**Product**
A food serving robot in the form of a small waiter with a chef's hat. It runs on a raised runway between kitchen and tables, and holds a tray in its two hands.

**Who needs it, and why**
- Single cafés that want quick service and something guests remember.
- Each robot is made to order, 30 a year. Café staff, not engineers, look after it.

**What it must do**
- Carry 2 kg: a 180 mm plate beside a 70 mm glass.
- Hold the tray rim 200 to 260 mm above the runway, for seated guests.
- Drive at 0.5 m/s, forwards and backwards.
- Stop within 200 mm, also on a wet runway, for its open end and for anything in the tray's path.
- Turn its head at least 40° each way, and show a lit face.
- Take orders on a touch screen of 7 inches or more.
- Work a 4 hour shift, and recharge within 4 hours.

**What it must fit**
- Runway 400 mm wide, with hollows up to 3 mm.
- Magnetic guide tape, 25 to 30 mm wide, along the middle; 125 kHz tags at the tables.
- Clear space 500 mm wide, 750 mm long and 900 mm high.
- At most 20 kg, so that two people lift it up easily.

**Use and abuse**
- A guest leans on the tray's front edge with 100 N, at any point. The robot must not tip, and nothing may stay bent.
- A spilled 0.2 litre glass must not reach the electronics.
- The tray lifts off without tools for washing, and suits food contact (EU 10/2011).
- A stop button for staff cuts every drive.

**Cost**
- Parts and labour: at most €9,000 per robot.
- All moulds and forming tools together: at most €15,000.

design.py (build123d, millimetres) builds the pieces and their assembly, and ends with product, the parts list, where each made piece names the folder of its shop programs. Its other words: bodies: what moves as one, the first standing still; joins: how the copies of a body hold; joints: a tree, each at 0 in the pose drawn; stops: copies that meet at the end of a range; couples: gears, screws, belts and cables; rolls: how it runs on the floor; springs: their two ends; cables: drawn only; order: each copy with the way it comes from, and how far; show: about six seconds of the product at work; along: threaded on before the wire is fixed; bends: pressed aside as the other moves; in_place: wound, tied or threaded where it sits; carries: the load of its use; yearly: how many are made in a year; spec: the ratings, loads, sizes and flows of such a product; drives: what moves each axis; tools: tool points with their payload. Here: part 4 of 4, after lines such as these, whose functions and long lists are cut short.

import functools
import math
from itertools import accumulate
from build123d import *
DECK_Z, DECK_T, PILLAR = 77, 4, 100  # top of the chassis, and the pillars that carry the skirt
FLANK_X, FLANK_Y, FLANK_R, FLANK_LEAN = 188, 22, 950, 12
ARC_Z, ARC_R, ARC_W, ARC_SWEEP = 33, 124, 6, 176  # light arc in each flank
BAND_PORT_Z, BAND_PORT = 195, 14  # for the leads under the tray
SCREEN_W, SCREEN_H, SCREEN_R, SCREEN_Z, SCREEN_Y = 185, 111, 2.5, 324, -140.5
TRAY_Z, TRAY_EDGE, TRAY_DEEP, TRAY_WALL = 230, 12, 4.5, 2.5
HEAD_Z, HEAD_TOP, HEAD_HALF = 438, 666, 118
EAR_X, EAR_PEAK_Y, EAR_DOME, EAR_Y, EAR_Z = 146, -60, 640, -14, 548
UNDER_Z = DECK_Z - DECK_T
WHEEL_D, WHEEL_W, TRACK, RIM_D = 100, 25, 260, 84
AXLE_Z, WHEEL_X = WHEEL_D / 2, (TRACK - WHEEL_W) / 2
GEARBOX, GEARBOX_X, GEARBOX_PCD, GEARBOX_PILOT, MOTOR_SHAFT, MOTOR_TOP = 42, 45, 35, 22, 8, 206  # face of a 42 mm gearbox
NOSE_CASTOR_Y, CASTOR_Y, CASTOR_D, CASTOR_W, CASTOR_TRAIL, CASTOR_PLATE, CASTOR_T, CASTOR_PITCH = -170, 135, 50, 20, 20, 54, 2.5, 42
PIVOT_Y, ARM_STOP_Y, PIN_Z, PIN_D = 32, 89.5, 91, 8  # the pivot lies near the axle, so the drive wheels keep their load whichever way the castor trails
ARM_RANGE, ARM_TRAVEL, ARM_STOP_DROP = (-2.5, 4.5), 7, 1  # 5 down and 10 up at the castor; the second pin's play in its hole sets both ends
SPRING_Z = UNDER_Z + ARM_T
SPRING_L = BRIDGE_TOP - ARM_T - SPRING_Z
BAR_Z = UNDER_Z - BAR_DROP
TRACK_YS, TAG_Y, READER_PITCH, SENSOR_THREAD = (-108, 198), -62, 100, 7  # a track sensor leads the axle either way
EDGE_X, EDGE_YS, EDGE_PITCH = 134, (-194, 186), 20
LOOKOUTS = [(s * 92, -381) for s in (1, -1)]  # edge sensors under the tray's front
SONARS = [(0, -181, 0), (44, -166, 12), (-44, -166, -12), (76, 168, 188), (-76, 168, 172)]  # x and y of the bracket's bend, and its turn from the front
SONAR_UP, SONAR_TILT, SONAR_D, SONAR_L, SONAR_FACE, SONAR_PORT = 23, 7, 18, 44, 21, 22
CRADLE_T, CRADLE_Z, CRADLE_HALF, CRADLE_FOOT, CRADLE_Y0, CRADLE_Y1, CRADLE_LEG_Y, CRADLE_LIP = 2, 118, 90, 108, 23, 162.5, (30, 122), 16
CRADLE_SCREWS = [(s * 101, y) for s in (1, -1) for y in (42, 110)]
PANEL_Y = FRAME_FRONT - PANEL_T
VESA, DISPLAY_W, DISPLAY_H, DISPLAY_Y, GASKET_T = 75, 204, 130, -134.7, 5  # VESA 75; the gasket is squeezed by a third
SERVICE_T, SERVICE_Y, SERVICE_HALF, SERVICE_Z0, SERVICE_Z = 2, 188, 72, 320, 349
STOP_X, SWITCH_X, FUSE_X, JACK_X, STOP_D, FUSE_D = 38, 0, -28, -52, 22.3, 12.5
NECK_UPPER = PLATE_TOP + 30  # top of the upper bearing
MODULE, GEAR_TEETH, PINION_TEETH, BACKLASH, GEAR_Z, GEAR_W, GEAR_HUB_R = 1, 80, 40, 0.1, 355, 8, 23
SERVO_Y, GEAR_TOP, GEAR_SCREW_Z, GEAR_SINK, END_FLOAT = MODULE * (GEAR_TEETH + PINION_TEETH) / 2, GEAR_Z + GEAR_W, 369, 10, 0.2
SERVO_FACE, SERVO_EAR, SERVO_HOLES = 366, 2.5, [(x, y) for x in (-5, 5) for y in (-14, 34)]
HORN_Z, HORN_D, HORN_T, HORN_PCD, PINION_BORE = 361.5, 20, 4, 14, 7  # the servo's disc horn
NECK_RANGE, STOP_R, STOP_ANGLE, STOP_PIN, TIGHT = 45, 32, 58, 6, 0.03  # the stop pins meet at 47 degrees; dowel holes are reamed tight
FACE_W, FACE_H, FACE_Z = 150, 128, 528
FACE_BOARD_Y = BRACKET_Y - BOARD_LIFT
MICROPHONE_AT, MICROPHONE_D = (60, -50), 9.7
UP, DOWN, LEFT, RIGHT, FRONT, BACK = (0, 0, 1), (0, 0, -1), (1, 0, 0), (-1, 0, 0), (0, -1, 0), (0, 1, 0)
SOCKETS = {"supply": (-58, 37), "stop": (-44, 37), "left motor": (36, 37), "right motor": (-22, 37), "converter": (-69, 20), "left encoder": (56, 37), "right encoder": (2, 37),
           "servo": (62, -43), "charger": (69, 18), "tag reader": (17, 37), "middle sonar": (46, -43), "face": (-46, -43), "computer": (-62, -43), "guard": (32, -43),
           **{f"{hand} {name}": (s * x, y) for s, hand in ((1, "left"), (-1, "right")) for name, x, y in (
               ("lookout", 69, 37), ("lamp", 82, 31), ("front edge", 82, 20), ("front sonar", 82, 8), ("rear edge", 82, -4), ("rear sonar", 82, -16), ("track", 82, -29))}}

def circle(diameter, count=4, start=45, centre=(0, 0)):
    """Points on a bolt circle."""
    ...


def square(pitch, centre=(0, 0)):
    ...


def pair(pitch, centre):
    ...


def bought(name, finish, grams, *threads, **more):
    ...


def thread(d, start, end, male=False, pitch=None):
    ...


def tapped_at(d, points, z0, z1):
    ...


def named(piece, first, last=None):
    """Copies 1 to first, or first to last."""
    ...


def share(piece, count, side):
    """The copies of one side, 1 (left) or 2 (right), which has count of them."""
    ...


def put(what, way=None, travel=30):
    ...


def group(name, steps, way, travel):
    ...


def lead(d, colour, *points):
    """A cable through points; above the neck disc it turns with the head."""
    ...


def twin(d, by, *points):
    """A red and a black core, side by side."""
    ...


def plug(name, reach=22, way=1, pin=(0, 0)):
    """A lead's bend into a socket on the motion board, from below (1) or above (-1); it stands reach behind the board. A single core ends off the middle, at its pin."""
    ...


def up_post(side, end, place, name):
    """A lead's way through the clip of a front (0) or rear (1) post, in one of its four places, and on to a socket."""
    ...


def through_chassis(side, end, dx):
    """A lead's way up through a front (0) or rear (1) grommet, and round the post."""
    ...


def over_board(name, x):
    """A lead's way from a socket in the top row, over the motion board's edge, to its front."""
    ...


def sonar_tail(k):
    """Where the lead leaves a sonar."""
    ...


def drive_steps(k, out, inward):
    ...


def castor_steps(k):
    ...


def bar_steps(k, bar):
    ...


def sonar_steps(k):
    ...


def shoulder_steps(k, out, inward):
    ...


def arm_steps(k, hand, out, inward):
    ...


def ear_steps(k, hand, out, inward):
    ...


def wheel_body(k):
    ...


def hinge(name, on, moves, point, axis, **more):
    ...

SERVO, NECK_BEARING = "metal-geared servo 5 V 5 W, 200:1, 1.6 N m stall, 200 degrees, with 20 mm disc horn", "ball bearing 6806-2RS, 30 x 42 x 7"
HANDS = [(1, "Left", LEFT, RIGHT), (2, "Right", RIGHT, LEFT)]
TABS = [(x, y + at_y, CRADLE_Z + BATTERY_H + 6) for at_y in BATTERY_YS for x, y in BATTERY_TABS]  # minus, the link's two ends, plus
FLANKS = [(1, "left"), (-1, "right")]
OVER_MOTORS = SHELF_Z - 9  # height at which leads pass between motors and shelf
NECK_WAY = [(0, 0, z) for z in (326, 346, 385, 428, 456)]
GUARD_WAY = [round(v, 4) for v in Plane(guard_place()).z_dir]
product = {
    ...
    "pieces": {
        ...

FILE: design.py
        "Track sensor": bought("magnetic track sensor 5 V 0.3 W", "black plastic", 70, *tapped_at(3, pair(READER_PITCH, (0, 0)), 0, -SENSOR_THREAD)),
        "Tag reader": bought("RFID tag reader 125 kHz, 5 V 0.3 W", "black plastic", 40, *tapped_at(3, pair(READER_PITCH, (0, 0)), 0, -SENSOR_THREAD)),
        "Edge sensor": bought("infrared edge sensor 5 V 0.06 W", "black plastic", 5, *tapped_at(3, pair(EDGE_PITCH, (0, 0)), 0, -SENSOR_THREAD)),
        "Lookout sensor": bought("time-of-flight edge sensor, range 500, 5 V 0.06 W", "black plastic", 5, *tapped_at(3, pair(EDGE_PITCH, (0, 0)), 0, -SENSOR_THREAD)),
        "Depth sensor": bought("time-of-flight depth sensor with two guard fields, 90 x 60 degrees, range 1500, 940 nm, 5 V 0.6 W", "black plastic", 8),
        "Sonar": bought("ultrasonic sensor M18, 30 degree beam, 5 V 0.1 W", "black plastic", 25, thread(SONAR_D, (0, 0, 0), (0, 0, -SONAR_L), True, 1)),
        "Sonar nut": bought("lock nut M18 x 1", "black plastic", 2, thread(SONAR_D, (0, 0, 0), (0, 0, 4), pitch=1)),
        "Battery": bought("LiFePO4 battery 12.8 V 10 Ah, 15 A, for use in series, with protection board (BMS) and thermistor", "dark grey plastic", 1250),
        "Battery strap": bought("webbing strap 25 mm with cam buckle", "black fabric", 30, material="fabric"),
        "Computer": bought("Pico-ITX computer 12 V 8 W with heat sink and audio amplifier", "dark green plastic", 180),
        "Converter": bought("DC converter 24 V to 12 V 3 A", "aluminium", 80),
        "Radio": bought("radio module 2.4 GHz, USB 5 V 0.5 W", "black plastic", 20),
        "Display": bought("8.5 inch open-frame touch display 12 V 6 W, VESA 75", "#0b0d16 plastic", 620, *tapped_at(4, square(VESA), 0, 8)),
        "Stop button": bought("latching emergency stop button 22 mm, 1 NC, 24 V 3 A", "red plastic", 35, thread(22, (0, 0, 0), (0, 0, -16), True, 1)),
        "Stop button nut": bought("lock nut M22 x 1", "black plastic", 3, thread(22, (0, 0, 0), (0, 0, 5), pitch=1)),
        "Fuse holder": bought("panel fuse holder with 10 A fuse 5 x 20", "black plastic", 8, thread(12, (0, 0, 0), (0, 0, -10), True, 1)),
        "Fuse holder nut": bought("lock nut M12 x 1", "black plastic", 1, thread(12, (0, 0, 0), (0, 0, 3), pitch=1)),
        "Neck bearing outer ring": bought(NECK_BEARING, "steel", 16),
        "Neck bearing inner ring": bought(NECK_BEARING, "steel", 10),
        "Servo": bought(SERVO, "black plastic", 58),
        "Servo output": bought(SERVO, "aluminium", 6, *tapped_at(3, circle(HORN_PCD), HORN_Z, HORN_Z + HORN_T)),
        "Speaker": bought("flat speaker 78 mm, 8 ohm 2 W", "dark grey plastic", 55),
        "Microphone": bought("electret microphone 9.7 mm", "aluminium", 1),
    },
    "bodies": {
        "frame": ["Chassis-1"],
        "left wheel": wheel_body(1),
        "right wheel": wheel_body(2),
        "front fork": ["Castor fork-1"],
        "front castor": ["Castor wheel-1"],
        "castor arm": ["Castor arm-1", "Castor plate-2", "Spring seat-1", *share("Castor screw", 4, 2), *share("Castor nut", 4, 2)],
        "rear fork": ["Castor fork-2"],
        "rear castor": ["Castor wheel-2"],
        "pinion": ["Pinion-1", "Servo output-1", *named("Pinion screw", 4)],
        "head": [*(f"{piece}-1" for piece in ("Neck tube", "Neck sleeve", "Neck gear", "Gear pin", "Neck disc", "Head bracket", "Face board", "Baffle", "Head front", "Head rear", "Face window",
                                              "Left ear", "Right ear", "Microphone", "Depth sensor", "Hat")), *named("Board spacer", 5, 8), *named("Insert", 7, 14),
                 *(copy for piece, count in (("Neck bearing inner ring", 2), ("Gear screw", 2), ("Neck screw", 4), ("Face board screw", 4), ("Head screw", 4), ("Nape screw", 4),
                                             ("Ear screw", 4), ("Depth sensor screw", 2), ("Speaker", 2), ("Speaker pad", 2), ("Rivet nut", 3), ("Hat screw", 3)) for copy in named(piece, count))],
    },
    # Every machine screw and set screw goes in with medium thread locker, or with one for plastics where it clamps ABS.
    "joins": [
        *([f"Axle bearing inner ring-{n}", f"Axle-{(n + 1) // 2}", "press"] for n in range(1, 5)),  # the outer rings slide in, between lip and shield
        *([f"Neck bearing outer ring-{n}", "Neck housing-1", "press"] for n in (1, 2)),  # the inner rings slide on, between shoulder and gear
        *([f"{a}-{k}", f"{b}-{k}", how] for k in (1, 2) for a, b, how in (("Axle circlip", "Axle", "snap"), ("Light strip", "Light arc", "glue"))),
        *([f"Battery strap-{k}", other, "tie"] for k in (1, 2) for other in (f"Battery-{k}", "Cradle-1")),  # drawn tight by its cam buckle
        *([f"Castor nut-{n}", "Chassis-1" if n <= 4 else "Castor arm-1", "press"] for n in range(1, 9)),
        *([copy, sheet, "press"] for piece, count, sheet in (("Block nut", 8, "Chassis-1"), ("Post pin", 4, "Chassis-1"), ("Shelf nut", 8, "Shelf-1"), ("Pillar nut", 4, "Shelf-1"))
          for copy in named(piece, count)),
        *([f"Disc O-ring-{k}", other, "press"] for k, hand, *_ in HANDS for other in (f"Shoulder disc-{k}", f"{hand} shoulder cap-1")),  # squeezed by a quarter
        *([copy, f"{hand} forearm core-1", "press"] for k, hand, *_ in HANDS for copy in share("Core nut", 4, k) + share("Core nut", 2, k + 4)),
        ["Spring seat-1", "Castor arm-1", "press"], ["Spring seat-2", "Castor bridge-1", "press"],
        *([copy, "Skirt-1", "glue"] for copy in named("Light arc", 2)),
        *([copy, "Torso front-1", "glue"] for copy in named("Torso boss", 6)),
        *([copy, cover, "glue"] for k, cover in enumerate(("Torso front-1", "Rear cover-1"), 1) for copy in share("Cover hook", 4, k)),
        ["Collar lip-1", "Collar-1", "glue"], ["Drain spigot-1", "Collar-1", "glue"],  # each with an unbroken bead of polyurethane
        ["Collar seal-1", "Collar lip-1", "glue"], ["Drain hose-1", "Drain spigot-1", "press"], ["Hose clip-1", "Drain hose-1", "clamp"],
        *([f"Insert-{n}", f"Torso boss-{n}" if n <= 6 else "Head front-1", "press"] for n in range(1, 15)),  # knurled, and melted in hot
        *([copy, "Chassis-1", "snap"] for copy in named("Grommet", 4)),
        *([f"Cable clip-{n}", f"Post-{n}", "glue"] for n in range(1, 5)),  # self-adhesive
        *([copy, "Tray carrier-1", "glue"] for copy in named("Lead clip", 5)),  # self-adhesive
        ["Main switch-1", "Service plate-1", "snap"], ["Neck circlip-1", "Neck housing-1", "snap"],
        ["Stop pin-1", "Shoulder plate-1", "press"], ["Stop pin-2", "Shoulder plate-1", "press"], ["Gear pin-1", "Neck gear-1", "press"],
        ["Display gasket-1", "Display-1", "glue"], ["Speaker pad-1", "Speaker-1", "glue"], ["Speaker pad-2", "Speaker-2", "glue"],  # self-adhesive
        ["Face window-1", "Head front-1", "glue"], ["Microphone-1", "Head front-1", "glue"],
        *([copy, "Hat-1", "crimp"] for copy in named("Rivet nut", 3)),
        *([copy, "Tray carrier-1", "press"] for copy in named("Tray pin", 6)),
        *(["Tray-1", copy, "rests"] for copy in named("Buffer", 4)),
    ],
    "joints": [
        hinge("left wheel", "frame", "left wheel", (TRACK / 2, 0, AXLE_Z), LEFT),
        hinge("right wheel", "frame", "right wheel", (-TRACK / 2, 0, AXLE_Z), LEFT),
        hinge("front swivel", "frame", "front fork", (0, NOSE_CASTOR_Y, UNDER_Z - 10), UP),
        hinge("front castor", "front fork", "front castor", (0, CASTOR_TRAIL + NOSE_CASTOR_Y, CASTOR_D / 2), LEFT),
        hinge("castor arm", "frame", "castor arm", (0, PIVOT_Y, PIN_Z), LEFT, range=list(ARM_RANGE)),
        hinge("rear swivel", "castor arm", "rear fork", (0, CASTOR_Y, UNDER_Z - 10), UP),
        hinge("rear castor", "rear fork", "rear castor", (0, CASTOR_TRAIL + CASTOR_Y, CASTOR_D / 2), LEFT),
        hinge("neck", "frame", "head", (0, 0, NECK_UPPER), UP, range=[-NECK_RANGE, NECK_RANGE]),
        hinge("pinion", "frame", "pinion", (0, SERVO_Y, SERVO_FACE), UP),
    ],
    "stops": [{"joint": "castor arm", "at": end, "between": ["Castor arm-1", "Castor pin-2"]} for end in ARM_RANGE],
    "bends": [["Bump stop-1", "Castor arm-1"]],
    "couples": [{"follows": "pinion", "drive": "neck", "ratio": -GEAR_TEETH / PINION_TEETH, "between": ["Pinion-1", "Neck gear-1"]}],
    "springs": [{"copy": "Castor spring-1", "from": ["castor arm", [0, CASTOR_Y, SPRING_Z]], "to": ["frame", [0, CASTOR_Y, SPRING_Z + SPRING_L]]}],
    "rolls": {"along": list(FRONT), "wheels": [["left wheel", "Tyre-1"], ["right wheel", "Tyre-2"], ["front castor", "Castor wheel-1"], ["rear castor", "Castor wheel-2"]]},
    "drives": [  # wheels: 0.5 m/s under load, and the peak at the bridges' 2.9 A; neck: the servo's stall torque through 2:1
        *({"joint": f"{hand.lower()} wheel", "by": [f"Gearmotor-{k}", f"Gearmotor shaft-{k}"], "rated": 1.5, "peak": 3, "speed": 570, "brake": True} for k, hand, *_ in HANDS),
        {"joint": "neck", "by": ["Servo-1", "Servo output-1"], "rated": 1, "peak": 2.8, "speed": 60},
    ],
    "tools": [{"on": "Tray-1", "at": [0, -300, TRAY_Z - TRAY_DEEP], "payload_kg": 2}],
    "carries": [{"on": ["Tray-1"], "newtons": 20}],
    # Rails. 24 V (25.6 nominal): two batteries in series, 10 A fuse, main switch, motion board J1; 1.4 A in service, 7.5 A at most. A shift takes 140 of their 256 Wh.
    #   At 25.2 V the controller drives home and shuts the computer down. At 23.5 V Q4 cuts off every load, whatever the controller does, until the batteries are back at 25.4.
    #   24 V behind the stop button (J2), 0.25 A on a resettable fuse: both brakes, and the coil of relay K1, which the controller holds in.
    #   24 V behind K1, 6.2 A at most: both H-bridges, and the 5 V converter of the neck servo. So the button cuts all three drives and closes the brakes, whatever the controller does.
    #   12 V, 3 A: the converter (from J5), for the computer and the display. 5 V, 3 A: the motion board's other converter, for logic, sensors, face and light strips.
    #   29.2 V, 2 A from a LiFePO4 charger: socket, J9, a 2.5 A resettable fuse, a Schottky diode, the 10 A fuse. The cells end at 3.6 V each, and a shift is put back in 3 hours.
    #   The diode keeps the socket's pin dead, and the charger's voltage holds K1 open.
    # Wheel motors: a DRV8871 each, limited to 2.9 A, and their brakes on Q2, through J3 and J4. Encoders: J6 and J7. Neck servo: J8, with a shunt that tells a blocked head.
    #   Each bridge has a shunt too: a push of 15 N more than the move calls for, or a wheel that falls behind, counts as a collision and opens K1.
    # Depth sensor: J28. It sees the tray's edge, 150 to each side of it and all ahead. The robot creeps when something comes within 400 of the edge, and stops within 200.
    #   It turns with the head, so the robot drives forwards only while the head faces ahead.
    # Tag reader: J10. Middle sonar: J11. Face board: J12. Computer, by RS-232: J13; it drives display, radio, speakers and microphone itself.
    # Left and right: lookout sensors J14 and J21, light strips J15 and J22, front edge sensors J16 and J23, front sonars J17 and J24, rear edge sensors J18 and J25,
    #   rear sonars J19 and J26. Track sensors: J20 in front, J27 behind.
    # The lookout sensors lead the front castor by 231 and the feet by 156. Past their warning it creeps, at 0.15 m/s, 110 at most by the encoders, so nose and feet stay on the runway.
    # The edge sensors, 44 ahead of the castor, are the last resort. It backs at 0.2 m/s, with the rear ones 71 ahead, and speeds up at 0.3 m/s2.
    # Plugs that are alike have their supply on the same pins. Stop button (JST PH, 2 pins), computer (PH, 3), converter (Micro-Fit, 2) and servo (Micro-Fit, 3) each have the only plug of its kind.
    # Every lead has a keyed plug of its own or a tab sleeve, and those with several cores are drawn as one
    "cables": [
        lead(2.5, "red", TABS[1], (-62, 83, 228), (-62, 86, 235), (-62, 93, 238), (-62, 100, 235), (-62, 103, 228), TABS[2]),
        lead(2.5, "red", TABS[3], (-62, 147, 250), (-44, 132, 316), (-34, 132, 338), (FUSE_X, 143, SERVICE_Z - 3), (FUSE_X, 157, SERVICE_Z - 3)),
        lead(2.5, "red", (FUSE_X, 157, SERVICE_Z + 3), (FUSE_X + 2, 143, SERVICE_Z + 4), (-14, 134, SERVICE_Z + 4), (-2, 146, SERVICE_Z + 4), (SWITCH_X, 172, SERVICE_Z + 3.5)),
        lead(2.5, "red", (SWITCH_X, 172, SERVICE_Z - 3.5), (-2, 146, 342), (-20, 112, 332), (-50, 62, 316), *plug("supply", 22, -1, (-2, 0))),
        lead(2.5, "black", TABS[0], (-62, 39, 230), *plug("supply", pin=(2, 0))),
        lead(2.5, "green", TABS[0], (-64, 40, 228), (-70, 47, 234), (-78, 56, 228), (-85, 60, 196), (-99, 48, 124), (*CRADLE_SCREWS[2], DECK_Z + CRADLE_T + 4)),  # bonds the frame to minus
        *twin(2, (0, -1, 2), (JACK_X, 175, SERVICE_Z), (JACK_X, 146, 346), (-38, 112, 326), (20, 76, 318), (60, 52, 314), *plug("charger", 22, -1, (0, 2))),
        lead(2.5, "red", (FUSE_X, 157, SERVICE_Z + 3), (FUSE_X - 1, 140, SERVICE_Z + 8), (-18, 116, 346), (24, 82, 326), (62, 58, 318), *plug("charger", 28, -1, (0, -4))),
        lead(4, "yellow", (STOP_X, 143, SERVICE_Z), (STOP_X - 2, 126, 346), (8, 92, 334), (-32, 54, 310), *plug("stop", way=-1)),
        *(lead(5, "black", (s * 43.5, 0, 190), (s * 43.5, 5, 206), (s * 41, 22, 218), (SOCKETS[f"{hand} motor"][0] + s * 3, 41, 232), *plug(f"{hand} motor", 28)) for s, hand in FLANKS),
        *(lead(3.5, "grey", (s * 24, 0, MOTOR_TOP), (s * 24 + 6, 10, OVER_MOTORS), (s * 24 + 18, 30, 220), (SOCKETS[f"{hand} encoder"][0] - 2, 44, 234), *plug(f"{hand} encoder", 28))
          for s, hand in FLANKS),
        lead(3, "grey", (0, TAG_Y, BAR_Z), (0, TAG_Y + 2, 80), (0, -38, 180), (2, -14, OVER_MOTORS), (10, 20, 216), (16, 38, 231), *plug("tag reader")),
        lead(3, "grey", (60, TRACK_YS[0], 24), (86, TRACK_YS[0], 24), (116, -111, 38), *through_chassis(1, 0, 3), *up_post(1, 0, 0, "left track")),
        lead(3, "grey", (-60, TRACK_YS[1], 24), (-80, 195, 24), (-100, 170, 25), (-120, 159, 42), *through_chassis(-1, 1, 3), *up_post(-1, 1, 0, "right track")),
        *(lead(1.8, "grey", (s * (EDGE_X - 8), EDGE_YS[0] + 6.5, 24), (s * 125, -172, 25), (s * 119, -146, 34), (s * 119, -120, 48), *through_chassis(s, 0, -2),
               *up_post(s, 0, 3, f"{hand} front edge")) for s, hand in FLANKS),
        *(lead(1.8, "grey", (s * (EDGE_X - 4), EDGE_YS[1] - 6.5, 24), (s * 128, 168, 26), (s * 122, 160, 42), *through_chassis(s, 1, -2), *up_post(s, 1, 1, f"{hand} rear edge")) for s, hand in FLANKS),
        lead(3, "grey", *sonar_tail(0), (14, -122, 98), (60, -84, 112), (88, -75, 134), *up_post(1, 0, 1, "middle sonar")[:-4], (82, 64, 282), (66, 62, 304), (50, 53, 316), *plug("middle sonar", 30)),
        *(lead(3, "grey", *sonar_tail(k), (s * 44, -114, 100), (s * 72, -86, 116), (s * 90, -78, 136), *up_post(s, 0, 2, f"{hand} front sonar")) for k, (s, hand) in enumerate(FLANKS, 1)),
        *(lead(3, "grey", *sonar_tail(k), (s * 85, 127, 100), (s * 93, 125, 114), *up_post(s, 1, 2, f"{hand} rear sonar")) for k, (s, hand) in enumerate(FLANKS, 3)),
        *(lead(1.8, "grey", (s * 77, LOOKOUTS[0][1], 206), (s * 66, -386, 207), (s * 54, -395, 208), (s * 34, -396, 208), (s * 10, -391, 208), *((s, y, 208) for y in (-374, -355, -270, -190, -168)),
               (s, -156, 198), (s, -146, BAND_PORT_Z), (s * 3, -128, BAND_PORT_Z), (s * 44, -60, 204), (s * 66, 0, OVER_MOTORS), (s * 70, 30, 224), *plug(f"{hand} lookout")) for s, hand in FLANKS),
        *(core for s, hand in FLANKS for core in twin(1.2, (0, 1.3, 1.3), (s * 149, FLANK_Y, ARC_Z + ARC_R), (s * 128, 26, 158), (s * 102, 34, 168), (s * 88, 38, 200), *plug(f"{hand} lamp", 18))),
        lead(4, "black", (76, -26, 238), (77, 0, 239), (74, 40, 236), (48, 66, 242), (-30, 68, 248), (-60, 58, 251), *plug("converter", 30)),
        lead(4, "black", (36, -26, 236), (28, -12, 236), (18, 8, 238), (4, 24, 240), (-12, 24, 240), (-22, 7.5, 240)),
        lead(3, "grey", *over_board("computer", -64), (-58, -2, 290), (-52, 2, 245)),
        lead(6, "black", (-48, -58, 245), (-46, -59, 282), (-40, -66, 308), (-32, -84, 321), (-28, PANEL_Y, SCREEN_Z)),
        lead(3.5, "black", (-22, -58, 245), (-20, -60, 280), (10, -78, 318), (14, PANEL_Y, SCREEN_Z)),
        lead(3, "black", (-22, 2, 245), (-19, 2, 258), (-4, 1, 268), (34, -2, 266), (48, -4, 254), (50, -4, 234)),
        lead(3, "grey", (0, SERVO_Y + 30, 396), (6, 104, 397), (34, 110, 396), (54, 92, 384), (61, 60, 370), *plug("servo", way=-1)),
        lead(4, "grey", *over_board("face", -52), (-42, -12, 316), (-16, -8, 308), *((x, y - 4, z) for x, y, z in NECK_WAY), (0, 4, 490), (0, -20, 524), (0, -50, FACE_Z), (0, FACE_BOARD_Y + 3, FACE_Z)),
        lead(3, "grey", *over_board("guard", 52), (42, -12, 316), (16, -6, 308), *((x, y + 1, z) for x, y, z in NECK_WAY), (-12, -8, 478), (-34, -34, 468), (-42, -56, 450), (-42, -80, 449),
             (-30, -100, 449), (-12, -117, 449), (-8, -128, 455)),
        *(core for s in (1, -1) for core in twin(1.6, (0, 1, 0), (-72 + 3 * s, 2, 245), (-64 + 3 * s, 2, 280), *((x + 5 * s, y + 1, z) for x, y, z in NECK_WAY), (s * 24, 12, 492),
                                                 (s * 80, EAR_Y, EAR_Z - 28), (s * 114, EAR_Y, EAR_Z - 28), (s * 125, EAR_Y, EAR_Z - 25))),
        *twin(1.2, (1, 0, 0), (-44, 2, 245), (-38, 4, 284), *((x, y + 6, z) for x, y, z in NECK_WAY), (16, 0, 480), (54, -42, 476), (*MICROPHONE_AT, HEAD_Z + 8)),
    ],
    "order": [
        put("Chassis-1"), put(named("Castor nut", 4) + named("Block nut", 8) + named("Post pin", 4), UP), put(named("Grommet", 4), UP),
        *(step for k, _, out, inward in HANDS for step in drive_steps(k, out, inward)),
        *group("sprung arm", [put("Castor bridge-1"), put(["Spring seat-2", "Bump stop-1"], DOWN, 40), put("Castor spring-1", DOWN, 45),
                              *group("castor arm", [put("Castor arm-1"), put(["Spring seat-1", *share("Castor nut", 4, 2)], UP)], DOWN, 40),
                              put(named("Castor pin", 2), LEFT, 100), put(named("Castor pin nut", 2), RIGHT)], UP, 50),
        put(named("Bridge screw", 4), UP), *castor_steps(1), *castor_steps(2), put(named("Anti-tip foot", 2), DOWN), put(named("Foot screw", 4), UP),
        *group("tag reader", [put("Tag reader-1"), put(named("Reader spacer", 2), UP)], DOWN, 30), put(named("Reader screw", 2), UP),
        *(step for k in range(1, len(SONARS) + 1) for step in sonar_steps(k)),
        *group("batteries", [put("Cradle-1"), put("Battery-1", UP), put("Battery-2", UP), *({"put": [copy], "in_place": "threaded"} for copy in named("Battery strap", 2))], UP, 150),
        put(named("Cradle screw", 4), UP), put(named("Pillar", 6), UP), put(named("Post", 2), UP), put(named("Post screw", 2), DOWN), put(named("Cable clip", 2), BACK, 20),
        *group("shelf", [put("Shelf-1"), put(named("Shelf nut", 8), DOWN), put(named("Pillar nut", 4), FRONT), put(named("Board spacer", 4), UP), put("Computer-1", UP),
                         put(named("Board screw", 4), UP), put(["Converter-1", "Radio-1"], UP), put(named("Module screw", 4), UP)], UP, 180), put(named("Shelf screw", 4), BACK),
        put(named("Pillar", 7, 10), BACK), put("Motion board-1", BACK), put(named("Motion board screw", 4), BACK),
        put(named("Post", 3, 4), UP), put(named("Post screw", 3, 4), DOWN), put(named("Cable clip", 3, 4), FRONT, 20), *bar_steps(1, "Front bar-1"), *bar_steps(2, "Sensor bar-1"),
        *group("skirt", [put("Skirt-1"), *(put(f"{piece}-{k}", inward) for k, *_, inward in HANDS for piece in ("Light arc", "Light strip"))], UP, 380),
        put("Waist band-1", UP, 210), put(named("Skirt screw", 6), UP),
        *(step for k, _, out, inward in HANDS for step in shoulder_steps(k, out, inward)),
        put("Display bracket-1", FRONT), put(named("Display bracket screw", 4), FRONT), put("Display-1", FRONT), put(named("Display screw", 4), BACK),
        *group("neck", [
            put("Shoulder plate-1"), put(named("Stop pin", 2), DOWN),
            *group("neck bearings", [put("Neck housing-1"), put(["Neck bearing outer ring-1", "Neck bearing inner ring-1"], UP, 40), put(["Neck spacer-1", "Neck sleeve-1"], UP),
                                     put(["Neck bearing outer ring-2", "Neck bearing inner ring-2"], UP), put("Neck circlip-1", UP), put("Neck tube-1", UP, 70)], UP, 40),
            put(named("Housing screw", 4), UP), *group("neck gear", [put("Neck gear-1"), put("Gear pin-1", UP)], DOWN, 40),
            put("Gear screw-1", LEFT), put("Gear screw-2", RIGHT), put(["Servo-1", "Servo output-1"], DOWN, 50), put(named("Servo screw", 4), DOWN),
            put("Pinion-1", DOWN), put(named("Pinion screw", 4), DOWN), put(named("Collar spacer", 4), UP)], UP, 40),
        put(named("Post screw", 5, 8), UP),
        *group("service plate", [put("Service plate-1"), put(["Stop button-1", "Main switch-1", "Fuse holder-1", "Charge socket-1"], BACK, 50),
                                 put(["Stop button nut-1", "Fuse holder nut-1", "Charge socket nut-1"], FRONT, 50)], BACK, 60), put(named("Service plate screw", 2), UP),
        *group("collar", [put("Collar-1"), put("Collar lip-1", DOWN), {"put": ["Collar seal-1"], "in_place": "wound"}, put("Drain spigot-1", DOWN)], UP, 60),
        put(named("Collar screw", 4), UP), {"put": ["Hose clip-1"], "path": [[0, 0, -90], [0, 150, 0]]}, {"put": ["Drain hose-1"], "in_place": "threaded"},
        put("Display gasket-1", FRONT),
        *group("torso front", [put("Torso front-1"), put(named("Torso boss", 6), BACK, 150), put(named("Insert", 6), BACK), put(share("Cover hook", 4, 1), BACK, 50)], FRONT, 180),
        put(named("Torso screw", 6), BACK),
        *(step for hand in HANDS for step in arm_steps(*hand)),
        *group("carrier", [put("Tray carrier-1"), put(named("Tray pin", 6), UP), put(named("Buffer", 4), UP), put(named("Lookout sensor", 2), DOWN),
                           put(named("Lookout screw", 4), UP), put(named("Lead clip", 5), DOWN)], FRONT, 120), put(named("Carrier screw", 4), UP),
        put("Neck disc-1", UP, 60),
        *group("face", [put("Head bracket-1"), put(named("Board spacer", 5, 8), FRONT), put("Face board-1", FRONT), put("Baffle-1", FRONT),
                        put(named("Face board screw", 4), FRONT, 50), put("Depth sensor-1", GUARD_WAY), put(named("Depth sensor screw", 2), GUARD_WAY)], UP, 40),
        put(named("Neck screw", 4), UP),
        *group("head", [put("Head front-1"), put(named("Insert", 7, 14), BACK), put("Face window-1", FRONT), put("Microphone-1", UP),
                        *(step for hand in HANDS for step in ear_steps(*hand)),
                        *group("hat", [put("Hat-1"), put(named("Rivet nut", 3), DOWN)], UP, 20), put(named("Hat screw", 3), DOWN)], FRONT, 220),
        put(named("Head screw", 4), BACK), {"put": ["Head rear-1"], "path": [[0, 40, 0], [300, 0, 0]]}, put(named("Nape screw", 4), BACK, 90),
        put(named("Cover spacer", 4), BACK), *group("rear cover", [put("Rear cover-1"), put(share("Cover hook", 4, 2), FRONT, 50)], BACK, 220),
        put(named("Cover screw", 4), BACK), put("Tray-1", UP, 40),
    ],
    "show": [
        {"move": {"roll": 300}, "seconds": 2.4}, {"light": True, "move": {"neck": NECK_RANGE}, "seconds": 0.8},
        {"move": {"neck": -NECK_RANGE, "front swivel": 180, "rear swivel": 180}, "seconds": 1.5}, {"move": {"roll": 0, "neck": 0}, "seconds": 2.4}],
    "spec": {"grams": 17200, "volts": 24, "watts": 35, "run_hours": 4, "size": [430, 646, 791]},
}
